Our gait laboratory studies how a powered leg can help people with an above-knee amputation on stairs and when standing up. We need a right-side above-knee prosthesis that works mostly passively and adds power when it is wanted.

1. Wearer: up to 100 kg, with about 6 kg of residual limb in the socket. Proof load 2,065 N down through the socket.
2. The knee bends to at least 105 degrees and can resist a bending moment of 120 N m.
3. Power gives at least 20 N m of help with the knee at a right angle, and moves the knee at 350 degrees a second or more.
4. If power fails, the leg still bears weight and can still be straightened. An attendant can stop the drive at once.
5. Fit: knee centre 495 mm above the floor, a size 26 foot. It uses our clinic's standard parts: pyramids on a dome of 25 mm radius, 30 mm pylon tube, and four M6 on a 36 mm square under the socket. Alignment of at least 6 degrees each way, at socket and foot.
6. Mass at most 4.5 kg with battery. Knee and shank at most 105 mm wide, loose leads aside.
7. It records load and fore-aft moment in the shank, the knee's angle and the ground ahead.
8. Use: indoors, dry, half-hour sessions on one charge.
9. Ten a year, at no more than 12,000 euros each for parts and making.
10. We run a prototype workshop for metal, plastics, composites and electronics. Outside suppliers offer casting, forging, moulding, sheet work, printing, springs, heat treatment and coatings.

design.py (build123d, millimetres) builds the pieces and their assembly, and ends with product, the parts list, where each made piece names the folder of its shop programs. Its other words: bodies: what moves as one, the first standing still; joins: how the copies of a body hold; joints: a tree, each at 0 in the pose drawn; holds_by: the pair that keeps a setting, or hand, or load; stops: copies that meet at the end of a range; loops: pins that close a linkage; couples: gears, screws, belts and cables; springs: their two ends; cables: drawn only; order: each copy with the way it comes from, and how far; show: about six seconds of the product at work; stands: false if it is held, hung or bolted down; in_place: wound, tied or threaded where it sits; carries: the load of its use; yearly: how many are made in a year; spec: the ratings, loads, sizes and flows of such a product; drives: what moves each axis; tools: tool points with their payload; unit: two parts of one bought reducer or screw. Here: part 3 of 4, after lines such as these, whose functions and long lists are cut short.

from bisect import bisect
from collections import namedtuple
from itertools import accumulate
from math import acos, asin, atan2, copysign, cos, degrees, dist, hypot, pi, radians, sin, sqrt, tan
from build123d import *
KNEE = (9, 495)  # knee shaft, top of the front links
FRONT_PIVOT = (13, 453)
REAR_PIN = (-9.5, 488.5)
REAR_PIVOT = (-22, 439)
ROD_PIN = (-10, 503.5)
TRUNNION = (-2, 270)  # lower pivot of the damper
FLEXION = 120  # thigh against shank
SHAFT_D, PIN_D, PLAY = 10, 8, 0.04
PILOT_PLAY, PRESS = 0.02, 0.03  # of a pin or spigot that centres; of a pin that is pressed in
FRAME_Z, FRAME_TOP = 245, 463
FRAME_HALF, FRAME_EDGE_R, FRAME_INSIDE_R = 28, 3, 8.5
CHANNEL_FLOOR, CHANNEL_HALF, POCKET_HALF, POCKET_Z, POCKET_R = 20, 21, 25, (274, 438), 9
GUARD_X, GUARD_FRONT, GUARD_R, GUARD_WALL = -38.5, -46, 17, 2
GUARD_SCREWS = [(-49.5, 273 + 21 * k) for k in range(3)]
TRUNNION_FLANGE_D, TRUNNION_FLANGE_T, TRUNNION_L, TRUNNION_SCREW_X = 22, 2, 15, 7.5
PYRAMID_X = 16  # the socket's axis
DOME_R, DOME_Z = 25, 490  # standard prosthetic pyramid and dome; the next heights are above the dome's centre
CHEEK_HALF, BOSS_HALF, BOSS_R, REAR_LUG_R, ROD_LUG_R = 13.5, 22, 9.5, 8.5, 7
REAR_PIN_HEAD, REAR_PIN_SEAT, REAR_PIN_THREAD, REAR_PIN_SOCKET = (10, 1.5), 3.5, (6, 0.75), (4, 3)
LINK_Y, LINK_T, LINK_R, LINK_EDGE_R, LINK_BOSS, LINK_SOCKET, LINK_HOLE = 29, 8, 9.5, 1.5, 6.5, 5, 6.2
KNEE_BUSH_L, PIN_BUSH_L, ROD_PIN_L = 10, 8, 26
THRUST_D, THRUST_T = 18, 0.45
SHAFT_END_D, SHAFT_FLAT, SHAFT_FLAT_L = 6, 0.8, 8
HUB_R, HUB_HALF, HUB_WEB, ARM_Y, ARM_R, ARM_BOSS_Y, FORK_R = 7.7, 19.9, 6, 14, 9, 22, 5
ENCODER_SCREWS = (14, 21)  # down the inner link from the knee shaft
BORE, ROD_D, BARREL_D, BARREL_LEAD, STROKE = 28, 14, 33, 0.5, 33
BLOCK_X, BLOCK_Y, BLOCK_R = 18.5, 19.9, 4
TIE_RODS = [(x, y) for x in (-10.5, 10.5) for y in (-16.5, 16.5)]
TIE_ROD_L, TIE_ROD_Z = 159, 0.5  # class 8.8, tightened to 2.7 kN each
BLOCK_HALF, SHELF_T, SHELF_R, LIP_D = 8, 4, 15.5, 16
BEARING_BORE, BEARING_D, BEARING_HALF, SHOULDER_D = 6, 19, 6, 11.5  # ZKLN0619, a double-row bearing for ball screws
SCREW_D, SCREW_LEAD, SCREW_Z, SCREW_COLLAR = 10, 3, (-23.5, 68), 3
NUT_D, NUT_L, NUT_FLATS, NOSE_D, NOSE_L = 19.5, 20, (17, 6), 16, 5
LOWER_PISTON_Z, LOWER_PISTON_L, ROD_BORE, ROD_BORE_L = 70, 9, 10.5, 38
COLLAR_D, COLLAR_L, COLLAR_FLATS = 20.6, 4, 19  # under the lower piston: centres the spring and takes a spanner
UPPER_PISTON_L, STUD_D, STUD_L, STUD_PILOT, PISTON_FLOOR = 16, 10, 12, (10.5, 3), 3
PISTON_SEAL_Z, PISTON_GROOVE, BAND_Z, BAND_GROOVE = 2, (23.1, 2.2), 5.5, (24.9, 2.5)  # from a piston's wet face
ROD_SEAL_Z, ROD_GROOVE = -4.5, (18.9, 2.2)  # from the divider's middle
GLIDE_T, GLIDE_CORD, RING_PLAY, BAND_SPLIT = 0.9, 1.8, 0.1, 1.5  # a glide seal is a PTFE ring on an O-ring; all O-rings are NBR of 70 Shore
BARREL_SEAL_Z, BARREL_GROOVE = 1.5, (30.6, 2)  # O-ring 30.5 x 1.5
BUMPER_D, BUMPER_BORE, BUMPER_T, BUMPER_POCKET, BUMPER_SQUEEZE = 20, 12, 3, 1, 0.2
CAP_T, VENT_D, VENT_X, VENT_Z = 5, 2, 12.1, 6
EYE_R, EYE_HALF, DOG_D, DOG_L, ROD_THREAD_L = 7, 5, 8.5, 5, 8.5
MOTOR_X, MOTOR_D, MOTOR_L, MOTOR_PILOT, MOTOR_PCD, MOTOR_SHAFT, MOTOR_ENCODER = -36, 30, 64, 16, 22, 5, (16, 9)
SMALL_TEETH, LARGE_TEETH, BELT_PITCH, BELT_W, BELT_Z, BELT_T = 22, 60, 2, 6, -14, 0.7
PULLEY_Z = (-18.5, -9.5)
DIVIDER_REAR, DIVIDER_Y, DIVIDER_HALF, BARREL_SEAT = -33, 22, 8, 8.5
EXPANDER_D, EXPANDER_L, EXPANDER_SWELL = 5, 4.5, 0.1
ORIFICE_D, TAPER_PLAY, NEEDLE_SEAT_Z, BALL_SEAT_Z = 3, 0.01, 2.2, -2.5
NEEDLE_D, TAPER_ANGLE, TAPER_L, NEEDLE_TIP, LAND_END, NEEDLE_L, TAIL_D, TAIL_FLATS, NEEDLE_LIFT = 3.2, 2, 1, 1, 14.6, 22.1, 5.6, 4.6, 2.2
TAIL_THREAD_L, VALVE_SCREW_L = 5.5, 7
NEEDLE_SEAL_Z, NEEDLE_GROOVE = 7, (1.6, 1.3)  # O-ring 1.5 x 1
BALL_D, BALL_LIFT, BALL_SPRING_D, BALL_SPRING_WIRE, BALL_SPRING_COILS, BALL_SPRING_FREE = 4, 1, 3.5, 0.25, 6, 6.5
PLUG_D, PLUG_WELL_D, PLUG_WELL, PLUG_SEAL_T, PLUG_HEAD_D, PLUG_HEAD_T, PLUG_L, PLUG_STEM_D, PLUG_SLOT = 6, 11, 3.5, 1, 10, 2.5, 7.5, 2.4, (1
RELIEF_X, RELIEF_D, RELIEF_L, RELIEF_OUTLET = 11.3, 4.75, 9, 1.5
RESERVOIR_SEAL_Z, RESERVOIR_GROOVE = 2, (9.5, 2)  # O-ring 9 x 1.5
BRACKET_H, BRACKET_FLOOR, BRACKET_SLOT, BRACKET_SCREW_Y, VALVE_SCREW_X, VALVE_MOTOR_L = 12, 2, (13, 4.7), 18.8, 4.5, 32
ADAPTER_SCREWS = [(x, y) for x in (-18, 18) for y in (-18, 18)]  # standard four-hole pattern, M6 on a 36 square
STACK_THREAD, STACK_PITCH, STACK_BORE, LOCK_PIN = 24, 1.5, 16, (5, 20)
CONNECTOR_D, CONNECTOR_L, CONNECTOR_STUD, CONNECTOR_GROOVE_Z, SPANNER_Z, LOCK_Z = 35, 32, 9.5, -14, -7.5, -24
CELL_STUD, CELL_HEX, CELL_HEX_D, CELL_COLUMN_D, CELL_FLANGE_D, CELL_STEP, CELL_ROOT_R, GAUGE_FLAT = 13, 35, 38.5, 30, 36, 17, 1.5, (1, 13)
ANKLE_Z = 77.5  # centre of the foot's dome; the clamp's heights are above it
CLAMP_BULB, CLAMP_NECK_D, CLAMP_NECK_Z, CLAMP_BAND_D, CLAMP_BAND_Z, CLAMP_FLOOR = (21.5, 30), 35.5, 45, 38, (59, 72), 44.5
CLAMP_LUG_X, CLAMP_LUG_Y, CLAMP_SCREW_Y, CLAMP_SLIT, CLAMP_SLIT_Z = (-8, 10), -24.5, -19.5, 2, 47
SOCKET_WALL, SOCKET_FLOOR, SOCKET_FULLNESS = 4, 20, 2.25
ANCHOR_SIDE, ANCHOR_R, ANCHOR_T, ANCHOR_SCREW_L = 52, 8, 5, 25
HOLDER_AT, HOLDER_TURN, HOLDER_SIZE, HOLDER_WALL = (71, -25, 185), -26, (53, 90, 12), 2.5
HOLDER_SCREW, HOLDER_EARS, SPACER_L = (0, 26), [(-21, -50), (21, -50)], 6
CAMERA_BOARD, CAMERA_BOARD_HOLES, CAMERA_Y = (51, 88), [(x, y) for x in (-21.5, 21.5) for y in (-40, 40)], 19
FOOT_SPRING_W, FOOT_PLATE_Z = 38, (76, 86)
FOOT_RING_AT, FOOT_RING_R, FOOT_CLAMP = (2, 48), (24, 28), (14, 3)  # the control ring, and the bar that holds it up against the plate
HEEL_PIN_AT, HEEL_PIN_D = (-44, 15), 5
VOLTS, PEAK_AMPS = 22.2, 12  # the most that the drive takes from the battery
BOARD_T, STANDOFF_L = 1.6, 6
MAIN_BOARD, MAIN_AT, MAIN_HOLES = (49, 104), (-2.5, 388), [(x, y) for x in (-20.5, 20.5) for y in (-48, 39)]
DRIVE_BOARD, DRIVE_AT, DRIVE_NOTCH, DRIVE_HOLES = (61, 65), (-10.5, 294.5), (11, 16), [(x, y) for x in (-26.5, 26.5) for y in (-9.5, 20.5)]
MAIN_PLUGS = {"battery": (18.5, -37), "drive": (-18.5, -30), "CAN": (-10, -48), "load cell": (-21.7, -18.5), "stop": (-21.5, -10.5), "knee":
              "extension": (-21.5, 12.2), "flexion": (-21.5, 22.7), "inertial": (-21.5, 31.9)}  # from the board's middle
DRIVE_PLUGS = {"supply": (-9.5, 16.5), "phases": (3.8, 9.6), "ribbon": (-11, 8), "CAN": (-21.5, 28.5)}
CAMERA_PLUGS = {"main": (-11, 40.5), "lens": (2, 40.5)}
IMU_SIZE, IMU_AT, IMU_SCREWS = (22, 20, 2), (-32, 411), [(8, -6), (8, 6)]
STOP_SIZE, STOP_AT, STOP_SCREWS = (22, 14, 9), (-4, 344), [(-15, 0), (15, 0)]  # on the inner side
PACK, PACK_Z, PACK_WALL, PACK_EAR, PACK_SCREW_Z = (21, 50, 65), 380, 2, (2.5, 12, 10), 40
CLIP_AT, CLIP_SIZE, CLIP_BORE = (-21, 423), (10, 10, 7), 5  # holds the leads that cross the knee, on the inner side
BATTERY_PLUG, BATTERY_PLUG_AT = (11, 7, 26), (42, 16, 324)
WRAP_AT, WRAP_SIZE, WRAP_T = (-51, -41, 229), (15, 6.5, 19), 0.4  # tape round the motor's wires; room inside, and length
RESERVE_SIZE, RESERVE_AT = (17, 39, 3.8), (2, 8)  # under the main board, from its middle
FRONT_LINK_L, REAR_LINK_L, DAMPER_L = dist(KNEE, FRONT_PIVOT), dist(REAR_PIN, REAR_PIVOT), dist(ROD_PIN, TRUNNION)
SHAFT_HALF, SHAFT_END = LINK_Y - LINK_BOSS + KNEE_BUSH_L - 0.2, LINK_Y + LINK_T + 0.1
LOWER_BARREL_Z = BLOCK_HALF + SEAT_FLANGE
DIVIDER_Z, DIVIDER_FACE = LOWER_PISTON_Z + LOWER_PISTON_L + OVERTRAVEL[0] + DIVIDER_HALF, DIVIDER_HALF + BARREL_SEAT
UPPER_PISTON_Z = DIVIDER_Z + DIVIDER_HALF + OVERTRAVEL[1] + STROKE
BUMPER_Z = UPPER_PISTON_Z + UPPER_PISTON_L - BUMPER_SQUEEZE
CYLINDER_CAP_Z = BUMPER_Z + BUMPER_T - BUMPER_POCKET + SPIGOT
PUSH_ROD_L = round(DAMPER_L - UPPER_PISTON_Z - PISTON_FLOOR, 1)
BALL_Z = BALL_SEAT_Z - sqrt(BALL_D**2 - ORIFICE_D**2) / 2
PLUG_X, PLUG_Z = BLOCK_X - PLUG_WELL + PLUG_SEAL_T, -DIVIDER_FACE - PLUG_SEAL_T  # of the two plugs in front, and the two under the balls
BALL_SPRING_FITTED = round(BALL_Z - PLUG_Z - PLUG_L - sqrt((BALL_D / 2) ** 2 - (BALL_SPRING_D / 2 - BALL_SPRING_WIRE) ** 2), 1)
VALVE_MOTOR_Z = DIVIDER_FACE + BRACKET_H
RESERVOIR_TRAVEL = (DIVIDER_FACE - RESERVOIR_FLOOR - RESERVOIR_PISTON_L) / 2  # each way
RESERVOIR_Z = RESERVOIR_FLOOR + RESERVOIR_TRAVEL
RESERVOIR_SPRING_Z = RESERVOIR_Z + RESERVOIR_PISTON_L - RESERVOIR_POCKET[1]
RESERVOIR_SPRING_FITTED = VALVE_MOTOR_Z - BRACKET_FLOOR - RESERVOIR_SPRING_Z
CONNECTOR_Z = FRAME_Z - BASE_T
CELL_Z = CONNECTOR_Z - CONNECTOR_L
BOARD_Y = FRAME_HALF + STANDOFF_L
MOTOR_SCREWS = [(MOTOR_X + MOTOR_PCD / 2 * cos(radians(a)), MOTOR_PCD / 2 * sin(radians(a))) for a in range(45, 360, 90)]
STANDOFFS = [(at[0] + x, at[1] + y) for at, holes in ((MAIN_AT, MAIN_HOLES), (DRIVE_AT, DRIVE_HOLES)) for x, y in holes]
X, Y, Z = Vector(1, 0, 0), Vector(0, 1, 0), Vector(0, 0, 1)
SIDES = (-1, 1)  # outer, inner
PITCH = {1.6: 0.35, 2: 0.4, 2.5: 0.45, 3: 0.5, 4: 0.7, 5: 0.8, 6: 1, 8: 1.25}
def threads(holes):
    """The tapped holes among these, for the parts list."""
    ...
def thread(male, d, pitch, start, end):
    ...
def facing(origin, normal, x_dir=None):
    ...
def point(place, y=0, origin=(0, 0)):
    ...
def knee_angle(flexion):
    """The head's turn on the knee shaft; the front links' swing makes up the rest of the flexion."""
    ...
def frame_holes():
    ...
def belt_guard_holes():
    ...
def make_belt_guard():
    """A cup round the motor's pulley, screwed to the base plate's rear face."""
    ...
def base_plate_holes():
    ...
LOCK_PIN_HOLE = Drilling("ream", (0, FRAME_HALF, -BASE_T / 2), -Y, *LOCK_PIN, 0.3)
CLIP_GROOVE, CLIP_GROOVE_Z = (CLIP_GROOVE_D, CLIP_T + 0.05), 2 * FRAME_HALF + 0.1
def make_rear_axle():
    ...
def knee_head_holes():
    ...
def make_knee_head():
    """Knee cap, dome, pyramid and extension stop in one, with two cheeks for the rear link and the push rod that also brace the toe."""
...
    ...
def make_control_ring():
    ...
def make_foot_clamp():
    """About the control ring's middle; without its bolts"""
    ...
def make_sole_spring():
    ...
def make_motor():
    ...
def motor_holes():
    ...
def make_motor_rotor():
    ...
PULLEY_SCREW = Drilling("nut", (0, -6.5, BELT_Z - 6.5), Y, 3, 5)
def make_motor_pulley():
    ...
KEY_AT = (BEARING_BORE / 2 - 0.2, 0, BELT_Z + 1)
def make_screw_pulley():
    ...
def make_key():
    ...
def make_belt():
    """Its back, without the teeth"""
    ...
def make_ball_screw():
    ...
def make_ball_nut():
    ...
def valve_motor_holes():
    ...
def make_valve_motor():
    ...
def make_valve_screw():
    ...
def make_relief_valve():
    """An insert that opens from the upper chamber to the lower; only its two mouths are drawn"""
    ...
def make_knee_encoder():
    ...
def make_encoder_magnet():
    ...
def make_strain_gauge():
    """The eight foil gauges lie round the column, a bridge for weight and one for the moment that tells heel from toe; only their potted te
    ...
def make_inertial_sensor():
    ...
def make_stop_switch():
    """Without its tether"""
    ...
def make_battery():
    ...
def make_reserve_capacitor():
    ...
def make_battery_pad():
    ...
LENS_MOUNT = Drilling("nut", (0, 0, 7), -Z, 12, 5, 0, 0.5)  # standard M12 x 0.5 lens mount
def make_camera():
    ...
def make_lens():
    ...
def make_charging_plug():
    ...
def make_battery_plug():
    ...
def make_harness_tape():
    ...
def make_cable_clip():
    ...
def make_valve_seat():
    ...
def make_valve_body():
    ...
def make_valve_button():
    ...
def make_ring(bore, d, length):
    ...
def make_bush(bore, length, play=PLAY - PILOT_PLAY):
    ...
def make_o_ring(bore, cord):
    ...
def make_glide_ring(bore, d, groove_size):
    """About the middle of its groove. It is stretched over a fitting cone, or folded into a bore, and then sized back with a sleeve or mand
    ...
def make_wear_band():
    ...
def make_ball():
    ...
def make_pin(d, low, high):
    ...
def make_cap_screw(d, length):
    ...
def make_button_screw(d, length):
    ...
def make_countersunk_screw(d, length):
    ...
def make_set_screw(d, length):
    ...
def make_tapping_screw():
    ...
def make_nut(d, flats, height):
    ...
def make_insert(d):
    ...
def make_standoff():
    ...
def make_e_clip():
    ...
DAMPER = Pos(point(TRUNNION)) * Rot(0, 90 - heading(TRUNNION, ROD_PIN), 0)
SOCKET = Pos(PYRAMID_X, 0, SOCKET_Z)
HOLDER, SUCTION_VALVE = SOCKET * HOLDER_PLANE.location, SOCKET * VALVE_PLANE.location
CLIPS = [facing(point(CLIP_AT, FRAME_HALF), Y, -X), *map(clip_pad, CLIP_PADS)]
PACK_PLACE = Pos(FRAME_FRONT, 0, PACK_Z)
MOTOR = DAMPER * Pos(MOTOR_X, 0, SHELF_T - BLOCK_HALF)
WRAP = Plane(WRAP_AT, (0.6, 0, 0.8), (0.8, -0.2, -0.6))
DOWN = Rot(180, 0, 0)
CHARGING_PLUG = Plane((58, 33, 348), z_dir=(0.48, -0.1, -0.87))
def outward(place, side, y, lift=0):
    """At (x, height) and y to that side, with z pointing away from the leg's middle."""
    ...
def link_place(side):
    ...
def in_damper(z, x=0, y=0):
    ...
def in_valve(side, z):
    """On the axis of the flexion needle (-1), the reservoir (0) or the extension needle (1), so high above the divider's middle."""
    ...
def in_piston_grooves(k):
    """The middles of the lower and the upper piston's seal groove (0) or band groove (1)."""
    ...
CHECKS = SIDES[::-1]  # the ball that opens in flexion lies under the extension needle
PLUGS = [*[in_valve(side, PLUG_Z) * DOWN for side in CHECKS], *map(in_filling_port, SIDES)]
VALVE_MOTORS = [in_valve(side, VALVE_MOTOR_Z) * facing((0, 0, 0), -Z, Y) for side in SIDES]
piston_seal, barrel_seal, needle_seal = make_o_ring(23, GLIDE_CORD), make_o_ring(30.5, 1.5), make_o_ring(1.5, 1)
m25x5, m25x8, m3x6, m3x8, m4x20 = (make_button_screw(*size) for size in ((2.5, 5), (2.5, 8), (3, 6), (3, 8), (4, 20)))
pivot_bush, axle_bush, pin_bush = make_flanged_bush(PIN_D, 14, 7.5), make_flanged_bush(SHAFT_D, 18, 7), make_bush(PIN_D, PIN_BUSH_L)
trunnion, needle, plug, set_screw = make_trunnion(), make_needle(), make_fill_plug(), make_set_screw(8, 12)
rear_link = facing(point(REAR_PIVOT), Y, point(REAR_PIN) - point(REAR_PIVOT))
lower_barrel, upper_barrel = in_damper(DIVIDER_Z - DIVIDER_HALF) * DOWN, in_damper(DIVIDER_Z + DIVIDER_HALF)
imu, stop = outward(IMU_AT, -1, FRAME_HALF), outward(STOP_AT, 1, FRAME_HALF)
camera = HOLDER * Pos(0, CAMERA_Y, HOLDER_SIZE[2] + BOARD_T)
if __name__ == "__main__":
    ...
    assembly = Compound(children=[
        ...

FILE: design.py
        *[outward(at, side, POCKET_HALF) * make_insert(2.5) for side in SIDES for at in GUARD_SCREWS],  # Guard insert
        *[outward(at, side, FRAME_HALF) * m25x8 for side in SIDES for at in GUARD_SCREWS],  # Guard screw
        Pos(0, 0, FRAME_Z) * make_belt_guard(),  # Belt guard-1
        *[Pos(-GUARD_WALL, 0, FRAME_Z) * facing(h.at, -X) * m3x6 for h in belt_guard_holes()],  # Belt guard screw
        *[outward(FRONT_PIVOT, side, FRAME_HALF) * axle_bush for side in SIDES],  # Axle bush
        *[outward(TRUNNION, side, FRAME_HALF) * trunnion for side in SIDES],  # Trunnion
        *[outward(TRUNNION, side, FRAME_HALF, TRUNNION_FLANGE_T) * Pos(x * TRUNNION_SCREW_X, 0) * m3x8 for side in SIDES for x in SIDES],  # Trunnion screw
        outward(REAR_PIVOT, 1, -FRAME_HALF) * make_rear_axle(),  # Rear axle-1
        outward(REAR_PIVOT, 1, CLIP_GROOVE_Z - FRAME_HALF) * make_e_clip(),  # E-clip-1

        link_place(-1) * make_front_link(),  # Front link-1
        link_place(1) * make_encoder_link(),  # Encoder link-1
        outward(FRONT_PIVOT, 1, 0) * make_front_axle(),  # Front axle-1
        *[outward(FRONT_PIVOT, side, LINK_Y + LINK_T) * make_countersunk_screw(4, 12) for side in SIDES],  # Link screw
        *[outward(KNEE, side, LINK_Y - LINK_BOSS) * make_bush(SHAFT_D, KNEE_BUSH_L, play=0) for side in SIDES],  # Knee bush
        link_place(1) * Pos(0, 0, LINK_T) * make_knee_encoder(),  # Knee encoder-1
        *[link_place(1) * Pos(x, 0, LINK_T + 2) * m25x8 for x in ENCODER_SCREWS],  # Encoder screw
        rear_link * make_rear_link(),  # Rear link-1
        *[outward(REAR_PIVOT, side, HUB_HALF) * pivot_bush for side in SIDES],  # Pivot bush
        *[outward(REAR_PIN, side, ARM_Y) * pin_bush for side in SIDES],  # Arm bush

        Pos(point(KNEE)) * make_knee_head(),  # Knee head-1
        outward(KNEE, 1, 0) * make_knee_shaft(),  # Knee shaft-1
        facing(point(KNEE) + X * (SHAFT_FLAT - SHAFT_D / 2 - 5), -X) * make_set_screw(5, 5),  # Shaft set screw-1
        *[outward(KNEE, side, BOSS_HALF) * make_ring(SHAFT_D + 0.1, THRUST_D, THRUST_T) for side in SIDES],  # Thrust washer
        outward(KNEE, -1, SHAFT_END) * make_button_screw(4, 8),  # Shaft screw-1
        outward(KNEE, 1, SHAFT_END) * make_encoder_magnet(),  # Encoder magnet-1
        *[outward(REAR_PIN, side, REAR_PIN_Y) * make_rear_pin() for side in SIDES],  # Rear pin
        *[outward(ROD_PIN, side, CHEEK_HALF - PIN_BUSH_L) * pin_bush for side in SIDES],  # Eye bush
        Pos(PYRAMID_X, 0, DOME_Z) * make_socket_adapter(),  # Socket adapter-1
        *[Pos(x, 0, z) * p.location * set_screw for x, z in ((PYRAMID_X, DOME_Z), (0, ANKLE_Z)) for p in set_screw_planes(12)],  # Alignment screw
        SOCKET * make_socket(),  # Socket-1
        SOCKET * Pos(0, 0, SOCKET_FLOOR - ANCHOR_T) * make_socket_anchor(),  # Socket anchor-1
        *[SOCKET * Pos(x, y, SOCKET_FLOOR) * make_countersunk_screw(6, ANCHOR_SCREW_L) for x, y in ADAPTER_SCREWS],  # Anchor screw
        SUCTION_VALVE * make_valve_seat(),  # Suction valve seat-1
        SUCTION_VALVE * make_valve_body(),  # Suction valve-1
        SUCTION_VALVE * make_valve_button(),  # Suction valve button-1
        *[HOLDER * Pos(at) * make_insert(3) for at in HOLDER_POSTS],  # Socket insert
        *[HOLDER * Pos(x, y, -SPACER_L) * make_ring(3.2, 7, SPACER_L) for x, y in HOLDER_EARS],  # Spacer
        HOLDER * make_camera_holder(),  # Camera holder-1
        HOLDER * Pos(*HOLDER_SCREW, HOLDER_WALL) * m3x6,  # Holder screw-1
        *[HOLDER * Pos(x, y, HOLDER_WALL) * make_cap_screw(3, 12) for x, y in HOLDER_EARS],  # Ear screw
        HOLDER * Pos(0, 0, HOLDER_SIZE[2]) * make_camera_board(),  # Camera board-1
        *[HOLDER * Pos(x, y, HOLDER_SIZE[2] + BOARD_T) * make_tapping_screw() for x, y in CAMERA_BOARD_HOLES],  # Camera board screw
        camera * make_camera(),  # Camera-1
        camera * Pos(0, 0, 7) * make_lens(),  # Lens-1

        DAMPER * make_bearing_block(),  # Bearing block-1
        *[outward(TRUNNION, side, BLOCK_Y) * pivot_bush for side in SIDES],  # Pivot bush
        in_damper(-BEARING_HALF) * make_ring(SHOULDER_D + 0.5, BEARING_D, 2 * BEARING_HALF),  # Bearing outer ring-1
        in_damper(-BEARING_HALF) * make_ring(BEARING_BORE, SHOULDER_D, 2 * BEARING_HALF),  # Bearing inner ring-1
        in_damper(BLOCK_HALF) * make_spring_seat(),  # Spring seat-1
        DAMPER * make_ball_screw(),  # Ball screw-1
        DAMPER * Pos(KEY_AT) * make_key(),  # Key-1
        DAMPER * make_screw_pulley(),  # Screw pulley-1
        in_damper(PULLEY_Z[0]) * DOWN * make_nut(6, 10, 3.2),  # Lock nut-1
        MOTOR * make_motor(),  # Motor-1
        MOTOR * make_motor_rotor(),  # Motor rotor-1
        *[in_damper(-BLOCK_HALF, x, y) * DOWN * m3x8 for x, y in MOTOR_SCREWS],  # Motor screw
        in_damper(0, MOTOR_X) * make_motor_pulley(),  # Motor pulley-1
        DAMPER * facing((MOTOR_X, 0.5 - MOTOR_SHAFT / 2 - 4, PULLEY_SCREW.at[2]), -Y) * make_set_screw(3, 4),  # Pulley set screw-1
        in_damper(BELT_Z) * make_belt(),  # Belt-1
        in_damper(LOWER_BARREL_Z) * make_extension_spring(),  # Extension spring-1
        in_damper(LOWER_PISTON_Z - COLLAR_L) * make_ball_nut(),  # Ball nut-1
        in_damper(LOWER_PISTON_Z) * make_piston_rod(),  # Piston rod-1
        in_damper(UPPER_PISTON_Z) * make_upper_piston(),  # Upper piston-1
        *[place * piston_seal for place in in_piston_grooves(0)],  # Piston seal
        *[place * make_glide_ring(BORE - 2 * GLIDE_T, BORE, PISTON_GROOVE) for place in in_piston_grooves(0)],  # Piston glide seal
        *[place * make_wear_band() for place in in_piston_grooves(1)],  # Wear band
        in_damper(DAMPER_L) * make_push_rod(),  # Push rod-1
        outward(ROD_PIN, 1, 0) * make_pin(PIN_D - PILOT_PLAY, -ROD_PIN_L / 2, ROD_PIN_L / 2),  # Rod pin-1
        lower_barrel * make_lower_barrel(),  # Lower barrel-1
        upper_barrel * make_upper_barrel(),  # Upper barrel-1
        *[place * Pos(0, 0, BARREL_SEAL_Z + BARREL_GROOVE[1] / 2) * barrel_seal for place in (lower_barrel, upper_barrel)],  # Barrel seal
        in_damper(DIVIDER_Z) * make_divider(),  # Divider-1
        in_damper(DIVIDER_Z + ROD_SEAL_Z) * make_o_ring(15.5, GLIDE_CORD),  # Rod seal-1
        in_damper(DIVIDER_Z + ROD_SEAL_Z) * make_glide_ring(ROD_D - PLAY, ROD_D + 2 * GLIDE_T, ROD_GROOVE),  # Rod glide seal-1
        *[in_damper(DIVIDER_Z) * facing(h.at, h.along) * make_pin(EXPANDER_D + EXPANDER_SWELL, 0, EXPANDER_L) for h in expander_holes()],  # Expander plug
        in_damper(DIVIDER_Z + DIVIDER_HALF, RELIEF_X) * make_relief_valve(),  # Relief valve-1
        in_damper(CYLINDER_CAP_Z) * make_cylinder_cap(),  # Cylinder cap-1
        in_damper(BUMPER_Z + BUMPER_T) * make_bush(SHAFT_D, 6, play=0),  # Guide bush-1
        in_damper(BUMPER_Z) * make_bumper(),  # Bumper-1
        *[in_damper(TIE_ROD_Z + TIE_ROD_L, x, y) * make_pin(4, -TIE_ROD_L, 0) for x, y in TIE_RODS],  # Tie rod
        *[in_damper(CYLINDER_CAP_Z + CAP_T, x, y) * make_nut(4, 7, 3.2) for x, y in TIE_RODS],  # Tie rod nut
        *[in_valve(side, NEEDLE_SEAT_Z) * needle for side in SIDES],  # Needle
        *[in_valve(side, NEEDLE_SEAT_Z + NEEDLE_SEAL_Z + NEEDLE_GROOVE[1] / 2) * needle_seal for side in SIDES],  # Needle seal
        *[in_valve(side, BALL_Z) * make_ball() for side in CHECKS],  # Check ball
        *[in_valve(side, PLUG_Z + PLUG_L) * make_ball_spring() for side in CHECKS],  # Ball spring
        *[place * DOWN * make_ring(PLUG_D + 0.2, PLUG_HEAD_D, PLUG_SEAL_T) for place in PLUGS],  # Plug seal
        *[place * plug for place in PLUGS],  # Fill plug
        in_valve(0, RESERVOIR_Z) * make_reservoir_piston(),  # Reservoir piston-1
        in_valve(0, RESERVOIR_Z + RESERVOIR_SEAL_Z + RESERVOIR_GROOVE[1] / 2) * make_o_ring(9, 1.5),  # Reservoir seal-1
        in_valve(0, RESERVOIR_SPRING_Z) * make_reservoir_spring(),  # Reservoir spring-1
        in_valve(0, DIVIDER_FACE) * make_valve_bracket(),  # Valve bracket-1
        *[in_valve(0, VALVE_MOTOR_Z) * Pos(0, side * BRACKET_SCREW_Y) * make_cap_screw(3, 20) for side in SIDES],  # Bracket screw
        *[place * make_valve_motor() for place in VALVE_MOTORS],  # Valve motor
        *[place * make_valve_screw() for place in VALVE_MOTORS],  # Valve screw
        *[place * Pos(0, side * VALVE_SCREW_X, BRACKET_FLOOR) * make_cap_screw(1.6, 4) for place in VALVE_MOTORS for side in SIDES],  # Valve motor screw

        *[outward(at, -1, FRAME_HALF) * make_standoff() for at in STANDOFFS],  # Standoff
        outward(MAIN_AT, -1, BOARD_Y) * make_main_board(),  # Main board-1
        outward(MAIN_AT, -1, BOARD_Y) * Pos(RESERVE_AT) * make_reserve_capacitor(),  # Reserve capacitor-1
        outward(DRIVE_AT, -1, BOARD_Y) * make_drive_board(),  # Drive board-1
        *[outward(at, -1, BOARD_Y + BOARD_T) * m25x5 for at in STANDOFFS],  # Board screw
        imu * make_inertial_sensor(),  # Inertial sensor-1
        stop * make_stop_switch(),  # Stop switch-1
        *[place * Pos(x, y, 2) * m25x5 for place, screws in ((imu, IMU_SCREWS), (stop, STOP_SCREWS)) for x, y in screws],  # Module screw
        PACK_PLACE * make_battery_pad(),  # Battery pad-1
        PACK_PLACE * make_battery(),  # Battery-1
        PACK_PLACE * make_battery_holder(),  # Battery holder-1
        Pos(BATTERY_PLUG_AT) * make_battery_plug(),  # Battery plug-1
        *[place * make_cable_clip() for place in CLIPS],  # Cable clip
        WRAP.location * make_harness_tape(),  # Harness tape-1
        CHARGING_PLUG.location * make_charging_plug(),  # Charging plug-1
        *[PACK_PLACE * facing((PACK_EAR[0], 0, side * PACK_SCREW_Z), X) * m3x6 for side in SIDES],  # Holder screw

        Pos(0, 0, CONNECTOR_Z) * make_connector(),  # Connector-1
        Pos(0, 0, FRAME_Z) * facing(LOCK_PIN_HOLE.at, -Y) * make_pin(LOCK_PIN[0], 0, LOCK_PIN[1]),  # Lock pin-1
        facing((0, -STACK_THREAD / 2 - 5, CONNECTOR_Z + LOCK_Z), -Y) * make_set_screw(4, 5),  # Lock screw-1
        Pos(0, 0, CELL_Z) * make_load_cell(),  # Load cell-1
        Pos(0, 0, CELL_Z) * facing(GAUGE_AT, -Y, X) * make_strain_gauge(),  # Strain gauge-1
        Pos(0, 0, ANKLE_Z + CLAMP_FLOOR) * make_pylon_tube(),  # Pylon tube-1
        Pos(0, 0, ANKLE_Z) * make_tube_clamp(),  # Tube clamp-1
        facing((CLAMP_LUG_X[0], CLAMP_SCREW_Y, ANKLE_Z + CLAMP_SCREW_Z), -X) * make_cap_screw(5, 18),  # Clamp screw-1
        Pos(0, 0, ANKLE_Z) * make_foot_pyramid(),  # Foot pyramid-1
        Pos() * make_c_spring(),  # Foot C-spring-1
        Pos() * make_control_ring(),  # Foot control ring-1
        Pos(point(FOOT_RING_AT)) * make_foot_clamp(),  # Foot clamp-1
        Pos() * make_sole_spring(),  # Foot sole spring-1
        facing(point(HEEL_PIN_AT), Y) * make_pin(HEEL_PIN_D, -FOOT_SPRING_W / 2 - 2, FOOT_SPRING_W / 2 + 2),  # Foot heel pin-1
        Pos() * make_foot_shell(),  # Foot shell-1
        Pos() * make_forefoot_tape(),  # Forefoot tape-1
    ])


# ================================================================ product
def copies(name, last, first=1):
    return [f"{name}-{k}" for k in range(first, last + 1)]


def made(name, material, finish, **more):
    return {name: {"folder": name.lower().replace(" ", "_"), "material": material, "finish": finish, **more}}


def bought(name, material, finish, grams=None, **more):
    return {"bought": name, "material": material, "finish": finish, **({"grams": grams} if grams else {}), **more}


def put(*names, way=Z, travel=40):
    return {"put": [name if name.startswith("@") or name[-1].isdigit() else f"{name}-1" for name in names], "from": list(way), "travel": travel}


def put_pair(name, travel=30, first=1):
    """One copy from the outer side, then one from the inner side."""
    return [put(f"{name}-{first + k}", way=Y * side, travel=travel) for k, side in enumerate(SIDES)]


def group(name, *steps):
    return {"group": name, "steps": list(steps)}


def damper_point(x, y, z):
    return list((DAMPER * Pos(x, y, z)).position)


def valve_point(side, z):
    return list(in_valve(side, z).position)


def on_board(at, plug, height, along=(0, 0)):
    """The mouth of a plug on one of the shank's boards."""
    return Vector(at[0] + plug[0] + along[0], -BOARD_Y - BOARD_T - height, at[1] + plug[1] + along[1])


def on_holder(x, y, z):
    return (HOLDER * Pos(x, y, HOLDER_SIZE[2] + BOARD_T + z)).position


def cable(d, colour, leaving, arriving, *way):
    """A cable through points, each on the body last named; it leaves and arrives in these directions."""
    bodies, points = zip(*[(next(b for b in way[k::-1] if isinstance(b, str)), Vector(p)) for k, p in enumerate(way) if not isinstance(p, str)])
    legs = [(b - a).normalized() for a, b in zip(points, points[1:])]
    headings = [Vector(leaving), *[a + b for a, b in zip(legs, legs[1:])], Vector(arriving)]
    return {"d": d, "finish": f"{colour} plastic", "through": [[body, [round(v, 1) for v in p], [round(v, 2) for v in h.normalized()]] for body, p, h in zip(bodies, points, headings)]}


def main_plug(name):
    """The last two points of a lead that comes to the main board's rear edge."""
    return on_board(MAIN_AT, MAIN_PLUGS[name], 12, (-6, 0)), on_board(MAIN_AT, MAIN_PLUGS[name], 4)


def through_wrap(aside, layer):
    """Three points that take a wire straight through the tape; the ribbon is the inner layer (1), the heavy wires the outer (-1)."""
    return [WRAP.from_local_coords((aside, -1.3 * layer, k * WRAP_SIZE[2])) for k in (-0.55, 0, 0.55)]


def ribbon_strand(k):
    """One of the ribbon's eight cores, k pitches from its middle; each point comes with the way in which the cores lie side by side there."""
    way = [((-56, -8, 344), (-0.5, -0.2, 0.85)), ((-68, -20, 325), (-0.8, -0.5, 0.3)), ((-75, -26, 293), (-0.5, -0.85, 0)), ((-72, -30, 260), (-0.6, -0.75, -0.25)),
           ((-31, -42, 226), (0.7, 0, -0.7)), ((-31, -44, 250), (1, 0, -0.1)), ((-36, -47, 272), (1, 0, 0)), ((-31, -50, 289), (0.9, 0, -0.4))]
    points = [Vector(p) + Vector(across) * 1.2 * k for p, across in way]
    plug = on_board(DRIVE_AT, DRIVE_PLUGS["ribbon"], 4, (1.25 * k, 0))
    return cable(1.2, "#c8c8cc", UP, Y, "damper", damper_point(MOTOR_X - 6, -1.25 * k * 0.6, ENCODER_TOP), "shank", *points[:4], *through_wrap(-1.2 * k, 1), *points[4:], plug + (0, -7, -4), plug)


def through_clip(place, aside, lift=0):
    """Four points that take a lead straight through a clip, so far beside and above the middle of its bore."""
    return [(place * Pos(k * CLIP_SIZE[0], aside, CLIP_SIZE[2] / 2 + lift)).position for k in (-1, -0.5, 0.5, 1)]


def camera_lead(side, colour):
    """One of the two pairs that run side by side round the back of the socket, slack across the knee's inner side, and down behind the frame."""
    apart = 0.8 * side
    start = [on_holder(x + apart, y + apart * k, z) for x, y, z, k in ((*CAMERA_PLUGS["main"], 4, 0), (-14, 45, 10, 0.5), (-22, 52, 2, 1), (-30, 48, -14, 1))]
    on_wall = lambda *places: [on_socket(height + apart, turn - apart, 1.5) for height, turn in places]
    loose = lambda *points: [Vector(p) + Vector(-0.8, 0, 1) * apart for p in points]
    return cable(1.4, colour, HOLDER_OUT, Y, "thigh", *start, *on_wall((219, -58), (206, -76), (186, -84), (164, -84), (149, -100), (145, -122), (141, -160)), *through_clip(CLIPS[1], -apart),
                 *on_wall((118, -240), (85, -262), (60, -269)), *through_clip(CLIPS[2], -apart), *loose((14, 48, 512)),
                 "shank", *loose((2, 62, 472), (0, 48, 438)), *through_clip(CLIPS[0], apart, 0.7), *loose((-56, 8, 414), (-65, -12, 395), (-48, -38, 387)), *[p + Z * apart for p in main_plug("camera")])


def motor_loop(k):
    """The loop behind and under the drive board, in which the five heavy wires lie side by side."""
    way = [((-68, -34, 300), (0.7, -0.7, 0)), ((-68, -38, 260), (0.8, -0.6, 0.1)), ((-28, -49, 222), (-0.2, -0.4, 0.9)), ((-12, -50, 237), (-0.6, -0.6, 0.5)), ((-4, -52, 257), (-0.7, -0.7, 0)),
           ((-8, -55, 281), (-0.8, -0.6, 0))]
    points = [Vector(p) + Vector(across) * 2.1 * k for p, across in way]
    return [*points[:2], *through_wrap(2.1 * k, -1), *points[2:]]


ALLOY, STAINLESS, TEMPERED = "aluminium 7075-T6", "stainless steel 303", "alloy steel 42CrMo4"
AGED = "stainless steel 17-4PH"  # bought as bar in condition H1025
BRIGHT, BLUE, TAN = "aluminium", "#0f86b8 anodised aluminium", "#c39a6e"
FOOT = "carbon spring foot, size 26, 100 kg, with pyramid and shell"
BALL_SCREW = "ball screw 10 x 3 with nut, 2800 N dynamic; ends and nose machined to drawing"
DRIVE_MOTOR = "brushless motor 30 mm, 200 W, 20.5 mNm/A, with Hall sensors and encoder"
VALVE_MOTOR = "coreless DC servo gear motor 12 mm, 9:1, 5 V 1 A, 32 mNm, 1450 rpm, with encoder, M3 lead screw and 300 N thrust bearing"
SCREW_BEARING = "double-row angular-contact ball bearing ZKLN0619-2Z (6 x 19 x 12), 60 degrees, 6100 N static"
SUCTION = "suction valve for prosthetic sockets"
CAMERA = "camera module 3.3 V with lens"
UP, FORWARD = (Vector(damper_point(*way)) - point(TRUNNION) for way in (Z, X))
HOLDER_OUT, VALVE_OUT, ACROSS = HOLDER_PLANE.z_dir, VALVE_PLANE.z_dir, [0, -1, 0]
VALVES = {"flexion": 1, "extension": 2}
TORQUE_PER_AMP, PHASE_AMPS, EFFICIENCY = 0.0205, (4.6, 23), 0.85  # steady, and for a second at low speed
VALVE_TORQUE, VALVE_RPM, THREAD_LEVER = (12, 32), 1450, 0.31  # N mm steady and stalled; N mm that an oiled M3 thread needs for each N
STANCE_LIFT, SITTING_LIFT = 0.3, 0.35  # at which 40 N m bend the knee by 20 degrees a second in stance, and 60 N m by 75 halfway down
DAMPER_BAR, RELIEF_BAR = 220, 250  # 10 kN on the rod: 120 N m at 90 degrees of flexion, where its lever is 12 mm
MOTOR_TOP = SHELF_T - BLOCK_HALF + MOTOR_L
ENCODER_TOP, LEAD_OUT, CHARGING_OUT = MOTOR_TOP + MOTOR_ENCODER[1], *[(PACK_PLACE * Pos(hole.at)).position for hole in (SUPPLY_HOLE, CHARGING_HOLE)]
ROD_PER_RADIAN = SCREW_LEAD / (2 * pi) * SMALL_TEETH / LARGE_TEETH  # of the motor
ROD_RATED, ROD_PEAK = (int(1000 * amps * TORQUE_PER_AMP * EFFICIENCY / ROD_PER_RADIAN) for amps in PHASE_AMPS)
ROD_SPEED = int(0.9 * VOLTS / TORQUE_PER_AMP * ROD_PER_RADIAN)  # with a tenth of the voltage left for torque
NEEDLE_RATED, NEEDLE_PEAK = (int(torque / THREAD_LEVER) for torque in VALVE_TORQUE)

product = {
    "name": "Hybrid passive-active above-knee prosthesis",
    "yearly": 10,
    "pieces": {
        **made("Frame", ALLOY, BLUE, threads=threads(frame_holes())),
        **made("Base plate", ALLOY, BRIGHT, threads=threads(base_plate_holes() + belt_guard_holes())),
        **made("Motor guard", "PA12", "#0f86b8 plastic"),
        **made("Belt guard", "PA12", "#b8b8bc plastic"),
        **made("Trunnion", TEMPERED, "nickel"),
        **made("Rear axle", TEMPERED, "nickel"),
        **made("Front link", ALLOY, BRIGHT),
        **made("Encoder link", ALLOY, BRIGHT),
        **made("Front axle", TEMPERED, "nickel"),
        **made("Rear link", ALLOY, BRIGHT),
        **made("Knee head", AGED, "stainless steel", threads=threads(knee_head_holes())),
        **made("Rear pin", TEMPERED, "nickel", threads=[thread(True, *REAR_PIN_THREAD, REAR_PIN_SHOULDER - REAR_PIN_RELIEF[1], REAR_PIN_TIP)]),
        **made("Knee shaft", "bearing steel 100Cr6", "blackened steel"),
        **made("Socket adapter", AGED, "stainless steel"),
        **made("Socket", "PA12", f"{TAN} paint"),
        **made("Socket anchor", ALLOY, BRIGHT),
        **made("Camera holder", "PA12", "black plastic"),
        **made("Battery holder", "PA12", "#2255e0 plastic"),
        **made("Bearing block", ALLOY, BRIGHT, threads=threads(bearing_block_holes())),
        **made("Spring seat", ALLOY, BRIGHT),
        **made("Extension spring", "spring steel", "blackened steel"),
        **made("Piston rod", TEMPERED, "chrome", threads=threads(piston_rod_holes())),
        **made("Upper piston", TEMPERED, "nickel", threads=[thread(True, STUD_D, 1, STUD_RELIEF_Z, -STUD_L), *threads(upper_piston_holes())]),
        **made("Push rod", TEMPERED, "chrome", threads=[thread(True, STUD_D, 1, DOG_L - PUSH_ROD_L, DOG_L + ROD_THREAD_L - PUSH_ROD_L)]),
        **made("Lower barrel", ALLOY, "#45464a anodised aluminium"),
        **made("Upper barrel", ALLOY, "#45464a anodised aluminium"),
        **made("Divider", ALLOY, BRIGHT, threads=threads(divider_holes())),
        **made("Cylinder cap", ALLOY, BRIGHT),
        **made("Bumper", "rubber NBR", "black rubber"),
        **made("Needle", STAINLESS, "stainless steel", threads=threads(needle_holes())),
        **made("Ball spring", "stainless steel 304", "stainless steel"),
        **made("Fill plug", STAINLESS, "stainless steel", threads=[thread(True, PLUG_D, PITCH[PLUG_D], -PLUG_RELIEF[1], -PLUG_L)]),
        **made("Reservoir piston", STAINLESS, "stainless steel"),
        **made("Reservoir spring", "spring steel", "blackened steel"),
        **made("Valve bracket", ALLOY, BRIGHT),
        **made("Connector", ALLOY, "polished aluminium", threads=[thread(True, STACK_THREAD, STACK_PITCH, STACK_RELIEF[1], CONNECTOR_STUD), *threads(connector_holes())]),
        **made("Load cell", ALLOY, BRIGHT, threads=[thread(True, STACK_THREAD, STACK_PITCH, STACK_RELIEF[1], CELL_STUD)]),
        **made("Pylon tube", "aluminium 6061-T6", "#18181a anodised aluminium"),
        **made("Tube clamp", ALLOY, "#9a9ca2 anodised aluminium"),
        **made("Main board", "FR4", "green"),
        **made("Drive board", "FR4", "green"),
        **made("Camera board", "FR4", "green"),

        "Motor": bought(DRIVE_MOTOR, "steel", "dark grey paint", 240, threads=threads(motor_holes())),
        "Motor rotor": bought(DRIVE_MOTOR, "steel", "steel", 70),
        "Motor pulley": bought("GT2 pulley, 22 teeth, bore 5, flanged", "aluminium", BRIGHT, threads=threads([PULLEY_SCREW])),
        "Screw pulley": bought("GT2 pulley, 60 teeth, bore 6 with keyway", "aluminium", BRIGHT),
        "Belt": bought("GT2 toothed belt 158 x 6", "rubber", "black rubber"),
        "Ball screw": bought(BALL_SCREW, "steel", "steel", threads=[thread(True, BEARING_BORE, 0.75, PULLEY_Z[0] + 1, SCREW_Z[0])]),
        "Ball nut": bought(BALL_SCREW, "steel", "steel", threads=[thread(True, NOSE_D, 1, 0, NOSE_L)]),
        "Key": bought("parallel key DIN 6885 2x2x8", "steel", "steel"),
        "Rod pin": bought("hardened dowel pin 8 g6 x 26, 60 HRC", "hardened steel", "steel"),
        "Bearing outer ring": bought(SCREW_BEARING, "steel", "steel"),
        "Bearing inner ring": bought(SCREW_BEARING, "steel", "steel"),
        "Knee bush": bought("PTFE-lined bronze bush 10 x 12 x 10", "bronze", "bronze"),
        "Thrust washer": bought("PTFE thrust washer 10 x 18", "PTFE", "white plastic"),
        "Axle bush": bought("flanged PTFE-lined bronze bush 10 x 12 x 8", "bronze", "bronze"),
        "Pivot bush": bought("flanged PTFE-lined bronze bush 8 x 10 x 8.5", "bronze", "bronze"),
        "Arm bush": bought("PTFE-lined bronze bush 8 x 10 x 8", "bronze", "bronze"),
        "Eye bush": bought("PTFE-lined bronze bush 8 x 10 x 8", "bronze", "bronze"),
        "Guide bush": bought("PTFE-lined bronze bush 10 x 12 x 6", "bronze", "bronze"),
        "Valve motor": bought(VALVE_MOTOR, "steel", "steel", 16, threads=threads(valve_motor_holes())),
        "Valve screw": bought(VALVE_MOTOR, "steel", "steel", 1, threads=[thread(True, 3, PITCH[3], 1, VALVE_SCREW_L)]),
        "Piston seal": bought("ORING 23x1.8", "rubber NBR", "black rubber"),
        "Barrel seal": bought("ORING 30.5x1.5", "rubber NBR", "black rubber"),
        "Rod seal": bought("ORING 15.5x1.8", "rubber NBR", "black rubber"),
        "Needle seal": bought("ORING 1.5x1", "rubber NBR", "black rubber"),
        "Reservoir seal": bought("ORING 9x1.5", "rubber NBR", "black rubber"),
        "Piston glide seal": bought("PTFE glide seal for a 28 bore, 400 bar", "PTFE", "#4a7a78 plastic", flexible=True),
        "Rod glide seal": bought("PTFE glide seal for a 14 rod, 400 bar", "PTFE", "#4a7a78 plastic", flexible=True),
        "Wear band": bought("split PTFE wear band for a 28 bore, 2.5 x 1.55", "PTFE", "#6a5030 plastic", flexible=True),
        "Expander plug": bought("expander sealing plug 5 mm, 345 bar", "stainless steel", "stainless steel"),
        "Relief valve": bought(f"relief valve insert 4.75 mm, opens at {RELIEF_BAR} bar", "stainless steel", "stainless steel", 1),
        "Plug seal": bought("copper sealing ring DIN 7603 6 x 10 x 1", "copper", "copper"),
        "Check ball": {"bought": f"BALL {BALL_D}"},
        "Knee encoder": bought("absolute magnetic angle sensor, 12 bit, 3.3 V", "aluminium", "black plastic", 5),
        "Encoder magnet": bought("encoder magnet on an M4 stud", "stainless steel", "stainless steel", 2, threads=[thread(True, 4, PITCH[4], 0, -8)]),
        "Strain gauge": bought("two strain gauge full bridges 350 ohm, potted", "resin", "black plastic", 1),
        "Inertial sensor": bought("six-axis inertial sensor module 3.3 V", "FR4", "#2a5a9a plastic", 2),
        "Stop switch": bought("latching stop switch with pull-off tether, normally closed, 30 V 1 A", "ABS", "red plastic", 8),
        "Battery": bought("lithium-polymer battery 6S 22.2 V 0.9 Ah 15 A with protection and thermistor", "lithium cell", "#2255e0 plastic", 140),
        "Reserve capacitor": bought("prismatic supercapacitor 1.2 F 5.5 V", "aluminium", BRIGHT, 3),
        "Battery pad": bought("self-adhesive insulating foam pad, 2 mm", "EPDM foam", "black rubber", 1),
        "Battery plug": bought("XT30 connector pair, two poles, 15 A, in heat-shrink sleeve", "PA6", "black plastic", 3),
        "Cable clip": bought("self-adhesive hinged cable clip, 5 mm", "PA6", "black plastic"),
        "Charging plug": bought("DC barrel socket 5.5 x 2.1 on the battery's charging lead", "PVC", "black plastic", 5),
        "Camera": bought(CAMERA, "ABS", "#1c4fa0 plastic", 3, threads=threads([LENS_MOUNT])),
        "Lens": bought(CAMERA, "ABS", "black plastic", 6, threads=[thread(True, LENS_MOUNT.d, LENS_MOUNT.pitch, 0, -4)]),
        "Suction valve seat": bought(SUCTION, "ABS", "black plastic"),
        "Suction valve": bought(SUCTION, "ABS", "white plastic"),
        "Suction valve button": bought(SUCTION, "ABS", "black plastic"),
        "Foot pyramid": bought(FOOT, "aluminium", BRIGHT, 140),
        "Foot C-spring": bought(FOOT, "carbon fibre", "#202024 plastic", 52),
        "Foot control ring": bought(FOOT, "carbon fibre", "#303036 plastic", 34),
        "Foot clamp": bought(FOOT, "aluminium", BRIGHT, 4),
        "Foot heel pin": bought(FOOT, "stainless steel", "stainless steel", 6),
        "Foot sole spring": bought(FOOT, "carbon fibre", "#202024 plastic", 78),
        "Foot shell": bought(FOOT, "TPU", f"{TAN} plastic", 240, inside="black plastic"),
        "Forefoot tape": bought("PVC tape 19 mm", "PVC", "black plastic", 3, flexible=True),
        "Harness tape": bought("clear PVC tape 19 mm", "PVC", "#dcdcdc plastic", 1, flexible=True),
        "Standoff": bought("hexagon standoff M2.5 x 6, male and female", "brass", "brass", threads=[thread(True, 2.5, PITCH[2.5], 0, -3), thread(False, 2.5, PITCH[2.5], STANDOFF_L, 1)]),
        "Spacer": bought("round spacer 3.2 x 7 x 6", "aluminium", BRIGHT),
        **{name: {"bought": size, "finish": "zinc steel"} for name, size in {"Guard screw": "ISO7380 M2.5x8", "Link screw": "ISO10642 M4x12", "Shaft screw": "ISO7380 M4x8"}.items()},
        **{name: {"bought": size} for name, size in {
            "Base screw": "ISO7380 M4x20", "Base dowel": "ISO2338 3x10", "Guard insert": "INSERT M2.5x4", "Trunnion screw": "ISO7380 M3x8", "Belt guard screw": "ISO7380 M3x6",
            "E-clip": "DIN6799 6", "Encoder screw": "ISO7380 M2.5x8", "Shaft set screw": "ISO4026 M5x5",
            "Alignment screw": "ISO4026 M8x12", "Anchor screw": f"ISO10642 M6x{ANCHOR_SCREW_L}", "Socket insert": "INSERT M3x4",
            "Holder screw": "ISO7380 M3x6", "Ear screw": "ISO4762 M3x12", "Camera board screw": "TAPPING 2.2x6.5", "Lock nut": "ISO4035 M6x0.75", "Motor screw": "ISO7380 M3x8",
            "Pulley set screw": "ISO4026 M3x4", "Tie rod": f"ROD M4x{TIE_ROD_L}", "Tie rod nut": "ISO4032 M4", "Bracket screw": "ISO4762 M3x20", "Valve motor screw": "ISO4762 M1.6x4",
            "Board screw": "ISO7380 M2.5x5", "Module screw": "ISO7380 M2.5x5", "Lock pin": "ISO2338 5x20", "Lock screw": "ISO4026 M4x5", "Clamp screw": "ISO4762 M5x18"}.items()},
    },

    "bodies": {
        "shank": ["Frame-1"],
        "front links": ["Front link-1", "Encoder link-1", "Front axle-1", "Knee encoder-1", *copies("Link screw", 2), *copies("Knee bush", 2), *copies("Encoder screw", 2)],
        "rear link": ["Rear link-1", *copies("Pivot bush", 2), *copies("Arm bush", 2)],
        "thigh": ["Knee head-1", "Knee shaft-1", "Shaft set screw-1", "Shaft screw-1", "Encoder magnet-1", *copies("Eye bush", 2), "Socket adapter-1", "Socket-1", "Socket anchor-1", "Suction valve seat-1",
                  "Suction valve-1", "Suction valve button-1", "Camera holder-1", "Holder screw-1", "Camera board-1", "Camera-1", "Lens-1", *copies("Thrust washer", 2), *copies("Rear pin", 2),
                  *copies("Alignment screw", 4), *copies("Anchor screw", 4), *copies("Socket insert", 3), *copies("Spacer", 2), *copies("Ear screw", 2), *copies("Camera board screw", 4),
                  *copies("Cable clip", 3, 2)],
        "damper": ["Bearing block-1", "Spring seat-1", "Motor-1", "Belt-1", "Extension spring-1", "Lower barrel-1", "Upper barrel-1", "Divider-1", "Cylinder cap-1", "Guide bush-1", "Bumper-1",
                   "Valve bracket-1", "Bearing outer ring-1", "Rod seal-1", "Rod glide seal-1", "Relief valve-1", "Reservoir spring-1", *copies("Pivot bush", 4, 3), *copies("Expander plug", 5),
                   *[c for name in ("Barrel seal", "Ball spring", "Bracket screw", "Valve motor") for c in copies(name, 2)],
                   *[c for name in ("Motor screw", "Tie rod", "Tie rod nut", "Plug seal", "Fill plug", "Valve motor screw") for c in copies(name, 4)]],
        "rod": ["Piston rod-1", "Ball nut-1", "Upper piston-1", "Push rod-1", "Rod pin-1", *[c for name in ("Piston seal", "Piston glide seal", "Wear band") for c in copies(name, 2)]],
        "reservoir piston": ["Reservoir piston-1", "Reservoir seal-1"],
        "ball screw": ["Ball screw-1", "Key-1", "Screw pulley-1", "Lock nut-1", "Bearing inner ring-1"],
        "rotor": ["Motor rotor-1", "Motor pulley-1", "Pulley set screw-1"],
        **{f"{valve} needle": [f"Needle-{k}", f"Needle seal-{k}"] for valve, k in VALVES.items()},
        **{f"{valve} screw": [f"Valve screw-{k}"] for valve, k in VALVES.items()},
        **{f"{valve} ball": [f"Check ball-{k}"] for valve, k in VALVES.items()},
    },
    # Every fixed thread in the damper, the links and the pylon is set with thread locker, the two M24 with the high-strength kind.
    # The socket's anchor and its screws are bedded in sealant, so that the socket holds its suction.
    "joins": [
        *[[c, host, "press"] for host, held in {
            "Frame-1": copies("Axle bush", 2), "Base plate-1": ["Lock pin-1", *copies("Base dowel", 2)], "Motor guard-1": copies("Guard insert", 6), "Front link-1": ["Knee bush-1", "Front axle-1"],
            "Encoder link-1": ["Knee bush-2", "Front axle-1"], "Rear link-1": copies("Pivot bush", 2) + copies("Arm bush", 2), "Knee head-1": copies("Eye bush", 2),
            "Socket-1": copies("Socket insert", 3), "Bearing block-1": copies("Pivot bush", 4, 3), "Push rod-1": ["Rod pin-1"], "Cylinder cap-1": ["Guide bush-1"],
            "Divider-1": ["Relief valve-1", *copies("Expander plug", 5)]}.items() for c in held],
        ["Reserve capacitor-1", "Main board-1", "solder"],
        ["E-clip-1", "Rear axle-1", "snap"], ["Suction valve seat-1", "Socket-1", "glue"], ["Camera-1", "Camera board-1", "solder"], ["Bumper-1", "Cylinder cap-1", "glue"],
        ["Strain gauge-1", "Load cell-1", "glue"], ["Pylon tube-1", "Load cell-1", "glue"], ["Tube clamp-1", "Pylon tube-1", "clamp"], ["Forefoot tape-1", "Foot shell-1", "glue"],
        ["Battery pad-1", "Battery-1", "glue"], ["Cable clip-1", "Frame-1", "glue"], *[[c, "Socket-1", "glue"] for c in ("Socket anchor-1", *copies("Cable clip", 3, 2))],
    ],
    # The knee bends through 120 degrees in all: the head turns on the knee shaft, and the front links' swing adds the rest.
    "joints": [
        {"name": "front links", "type": "hinge", "on": "shank", "moves": "front links", "at": point(FRONT_PIVOT), "axis": ACROSS},
        {"name": "knee", "type": "hinge", "on": "front links", "moves": "thigh", "at": point(KNEE), "axis": ACROSS, "range": [0, knee_angle(FLEXION)]},
        {"name": "rear link", "type": "hinge", "on": "shank", "moves": "rear link", "at": point(REAR_PIVOT), "axis": ACROSS},
        {"name": "damper", "type": "hinge", "on": "shank", "moves": "damper", "at": point(TRUNNION), "axis": ACROSS},
        {"name": "rod", "type": "slide", "on": "damper", "moves": "rod", "at": damper_point(0, 0, DIVIDER_Z), "axis": -UP, "range": [0, STROKE]},
        {"name": "ball screw", "type": "hinge", "on": "damper", "moves": "ball screw", "at": point(TRUNNION), "axis": UP},
        {"name": "rotor", "type": "hinge", "on": "damper", "moves": "rotor", "at": damper_point(MOTOR_X, 0, 0), "axis": UP},
        *[joint for (valve, k), side in zip(VALVES.items(), SIDES) for joint in (
            {"name": f"{valve} valve", "type": "slide", "on": "damper", "moves": f"{valve} needle", "at": valve_point(side, NEEDLE_SEAT_Z + LAND_END / 2), "axis": UP, "range": [0, NEEDLE_LIFT]},
            {"name": f"{valve} screw", "type": "hinge", "on": "damper", "moves": f"{valve} screw", "at": valve_point(side, VALVE_MOTOR_Z), "axis": -UP},
            {"name": f"{valve} check", "type": "slide", "on": "damper", "moves": f"{valve} ball", "at": valve_point(-side, BALL_Z), "axis": -UP, "range": [0, BALL_LIFT], "holds_by": "load"})],
        {"name": "reservoir", "type": "slide", "on": "damper", "moves": "reservoir piston", "at": valve_point(0, RESERVOIR_SPRING_Z), "axis": UP, "range": [-RESERVOIR_TRAVEL, RESERVOIR_TRAVEL],
         "holds_by": "load"},
    ],
    "loops": [{"between": ["rear link", "thigh"], "at": point(REAR_PIN), "axis": ACROSS}, {"between": ["rod", "thigh"], "at": point(ROD_PIN), "axis": ACROSS}],
    "couples": [
        {"follows": "ball screw", "drive": "rod", "ratio": 360 / SCREW_LEAD, "between": ["Ball screw-1", "Ball nut-1"], "unit": True},
        {"follows": "rotor", "drive": "ball screw", "between": ["Motor pulley-1", "Screw pulley-1"], "belt": "Belt-1"},
        *[{"follows": f"{valve} screw", "drive": f"{valve} valve", "ratio": 360 / PITCH[3], "between": [f"Valve screw-{k}", f"Needle-{k}"]} for valve, k in VALVES.items()],
    ],
    "stops": [
        *[{"joint": joint, "at": 0, "between": ["Knee head-1", "Rear link-1"]} for joint in ("knee", "rod")],
        *[{"joint": joint, "at": at, "between": ["Socket-1", "Rear link-1"]} for joint, at in (("knee", knee_angle(FLEXION)), ("rod", STROKE))],
        *[{"joint": "reservoir", "at": way * RESERVOIR_TRAVEL, "between": ["Reservoir piston-1", stop]} for way, stop in ((-1, "Divider-1"), (1, "Valve bracket-1"))],
        *[{"joint": f"{valve} {joint}", "at": at, "between": pair} for valve, k in VALVES.items() for joint, at, pair in (
            ("valve", 0, [f"Needle-{k}", "Divider-1"]), ("valve", NEEDLE_LIFT, [f"Needle-{k}", "Valve bracket-1"]),
            ("check", 0, [f"Check ball-{k}", "Divider-1"]), ("check", BALL_LIFT, [f"Check ball-{k}", f"Fill plug-{k}"]))],
    ],
    "springs": [
        {"copy": "Extension spring-1", "from": ["damper", damper_point(0, 0, LOWER_BARREL_Z)], "to": ["rod", damper_point(0, 0, LOWER_PISTON_Z)]},
        {"copy": "Reservoir spring-1", "from": ["damper", valve_point(0, RESERVOIR_SPRING_Z + RESERVOIR_SPRING_FITTED)], "to": ["reservoir piston", valve_point(0, RESERVOIR_SPRING_Z)]},
        *[{"copy": f"Ball spring-{k}", "from": ["damper", valve_point(side, PLUG_Z + PLUG_L)], "to": [f"{valve} ball", valve_point(side, PLUG_Z + PLUG_L + BALL_SPRING_FITTED)]}
          for (valve, k), side in zip(VALVES.items(), CHECKS)],
    ],
    # The motor drives the knee through the rod, whose lever is 24 mm at 15 degrees of flexion, 15 at 60, 12 at 90 and 7 at 120.
    # Its peak is thus 55, 35, 27 and 16 N m at the knee, a fifth of that steadily, and its speed 400 degrees a second or more: it swings the shank and helps the wearer up. The shut valves hold him.
    "drives": [
        {"joint": "rod", "by": ["Motor-1", "Motor rotor-1"], "rated": ROD_RATED, "peak": ROD_PEAK, "speed": ROD_SPEED},
        *[{"joint": f"{valve} valve", "by": [f"Valve motor-{k}", f"Valve screw-{k}"], "rated": NEEDLE_RATED, "peak": NEEDLE_PEAK, "speed": int(VALVE_RPM / 60 * PITCH[3])} for valve, k in VALVES.items()],
    ],
    "order": [
        group("foot", put("Foot shell", "Foot sole spring", "Foot C-spring", "Foot control ring", "Foot clamp", "Foot heel pin", "Foot pyramid"), {"put": ["Forefoot tape-1"], "in_place": "wound"}),
        group("belt drive", put("Motor pulley"), put("Belt", way=-UP), put("Screw pulley", way=UP)),
        group("motor block", put("Bearing block"), *put_pair("Pivot bush", first=3), put("Bearing outer ring", "Bearing inner ring", way=UP), put("Spring seat", way=UP),
              put("Motor", "Motor rotor", way=UP), put(*copies("Motor screw", 4), way=-UP)),
        *[group(f"needle {k}", put(f"Needle-{k}"), put(f"Needle seal-{k}", way=-UP)) for k in (1, 2)],
        group("valve motors", put("Valve bracket"), *[put(f"Valve motor-{k}", f"Valve screw-{k}", way=UP) for k in (1, 2)], put(*copies("Valve motor screw", 4), way=-UP),
              put("@needle 1", way=-UP), put("@needle 2", way=-UP)),
        group("reservoir piston", put("Reservoir piston"), put("Reservoir seal", way=-UP)),
        group("divider", put("Divider"), put(*copies("Expander plug", 4), way=-FORWARD), put("Expander plug-5", way=Y), put("Relief valve", way=UP), put("Rod seal", way=-UP), put("Rod glide seal", way=-UP),
              *[put(name, way=UP) for name in ("@reservoir piston", "Reservoir spring", "@valve motors")], put(*copies("Bracket screw", 2), way=UP),
              *[put(*copies(name, 2), way=-UP) for name in ("Check ball", "Ball spring", "Plug seal", "Fill plug")]),
        group("piston rod", put("Piston rod"), *[put(name, way=UP, travel=70) for name in ("Wear band", "Piston seal", "Piston glide seal")], put("Ball screw", "Ball nut", way=-UP)),
        group("upper piston", put("Upper piston"), *[put(f"{name}-2", way=-UP) for name in ("Wear band", "Piston seal", "Piston glide seal")]),
        group("lower barrel", put("Lower barrel"), put("Barrel seal-1", way=UP)),
        group("upper barrel", put("Upper barrel"), put("Barrel seal-2", way=-UP)),
        group("cap", put("Cylinder cap"), put("Guide bush", way=UP), put("Bumper", way=-UP)),
        # The damper is filled with oil just before its two front plugs go in.
        group("damper", put("@piston rod"), *[put(name, way=UP, travel=110) for name in ("@divider", "@upper piston", "@upper barrel", "@cap", "Push rod")],
              *[put(name, way=-UP, travel=110) for name in ("@lower barrel", "Extension spring", "@motor block")], put(*copies("Tie rod", 4), way=UP, travel=170), put(*copies("Tie rod nut", 4), way=UP),
              put("Key", way=FORWARD, travel=25), put("@belt drive", way=-UP), put("Lock nut", way=-UP), put("Pulley set screw", way=-Y),
              *[put(*copies(name, 4, 3), way=FORWARD) for name in ("Plug seal", "Fill plug")]),
        group("rear link", put("Rear link"), *put_pair("Pivot bush"), *put_pair("Arm bush")),
        group("head", put("Knee head"), *put_pair("Eye bush"), put("Knee shaft", way=-Y, travel=70), put("Shaft set screw", way=-X), *put_pair("Thrust washer")),
        group("front link", put("Front link"), put("Knee bush-1", way=Y)),
        group("encoder link", put("Encoder link"), put("Knee bush-2", way=-Y)),
        group("base", put("Base plate"), put(*copies("Base dowel", 2))),
        group("guard", put("Motor guard"), put(*copies("Guard insert", 3), way=-Y), put(*copies("Guard insert", 6, 4), way=Y)),
        group("main board", put("Main board"), put("Reserve capacitor", way=Y)),
        group("pack", put("Battery"), put("Battery pad", way=-X)),
        group("knee", put("Frame"), *put_pair("Axle bush"), put("@damper", way=-X, travel=90), *put_pair("Trunnion"),
              put(*copies("Trunnion screw", 2), way=-Y), put(*copies("Trunnion screw", 4, 3), way=Y),
              put("@rear link", way=-X, travel=50), put("Rear axle", way=-Y, travel=70), put("E-clip", way=-X), put("Front axle", way=-Y, travel=70),
              put("@head", way=X, travel=60), put("Rod pin", way=-Y), *put_pair("Rear pin"), put("@front link", way=-Y), put("@encoder link", way=Y), *put_pair("Link screw"),
              put("Shaft screw", way=-Y), put("Encoder magnet", way=Y), put("Knee encoder", way=Y), put(*copies("Encoder screw", 2), way=Y),
              put("@base", way=-Z), put(*copies("Base screw", 4), way=-Z), put("@guard", way=-X), put(*copies("Guard screw", 3), way=-Y), put(*copies("Guard screw", 6, 4), way=Y),
              put("Belt guard", way=-X), put(*copies("Belt guard screw", 2), way=-X),
              put("Inertial sensor", way=-Y), put(*copies("Module screw", 2), way=-Y), put("Stop switch", way=Y), put(*copies("Module screw", 4, 3), way=Y),
              put(*copies("Standoff", 8), way=-Y), put("@main board", way=-Y), put("Drive board", way=-Y), put(*copies("Board screw", 8), way=-Y),
              put("@pack", way=X), put("Battery holder", way=X), put(*copies("Holder screw", 3, 2), way=X), put("Charging plug", way=X), put("Battery plug", way=X), put("Cable clip", way=Y),
              {"put": ["Harness tape-1"], "in_place": "wound"},
              put("Connector", way=-Z), put("Lock pin", way=Y), put("Load cell", way=-Z), put("Lock screw", way=-Y), put("Strain gauge", way=-Y), put("Pylon tube", way=-Z)),
        group("socket", put("Socket"), put("Socket anchor", travel=260), put("Socket adapter", way=-Z), put(*copies("Anchor screw", 4), travel=260),
              *[put(f"Cable clip-{k}", way=Plane(CLIPS[k - 1]).z_dir) for k in (2, 3)], put("Suction valve seat", "Suction valve", "Suction valve button", way=VALVE_OUT),
              *[put(*names, way=HOLDER_OUT) for names in (copies("Socket insert", 3), copies("Spacer", 2), ["Camera holder"], ["Holder screw-1", *copies("Ear screw", 2)],
                                                         ["Camera board"], ["Camera", "Lens"], copies("Camera board screw", 4))]),
        put("@foot"), put("Tube clamp"), *[put(f"Alignment screw-{k}", way=p.z_dir) for k, p in enumerate(set_screw_planes(0), 5)],
        put("@knee"), put("Clamp screw", way=-X),
        put("@socket"), *[put(f"Alignment screw-{k}", way=p.z_dir) for k, p in enumerate(set_screw_planes(0), 1)],
    ],
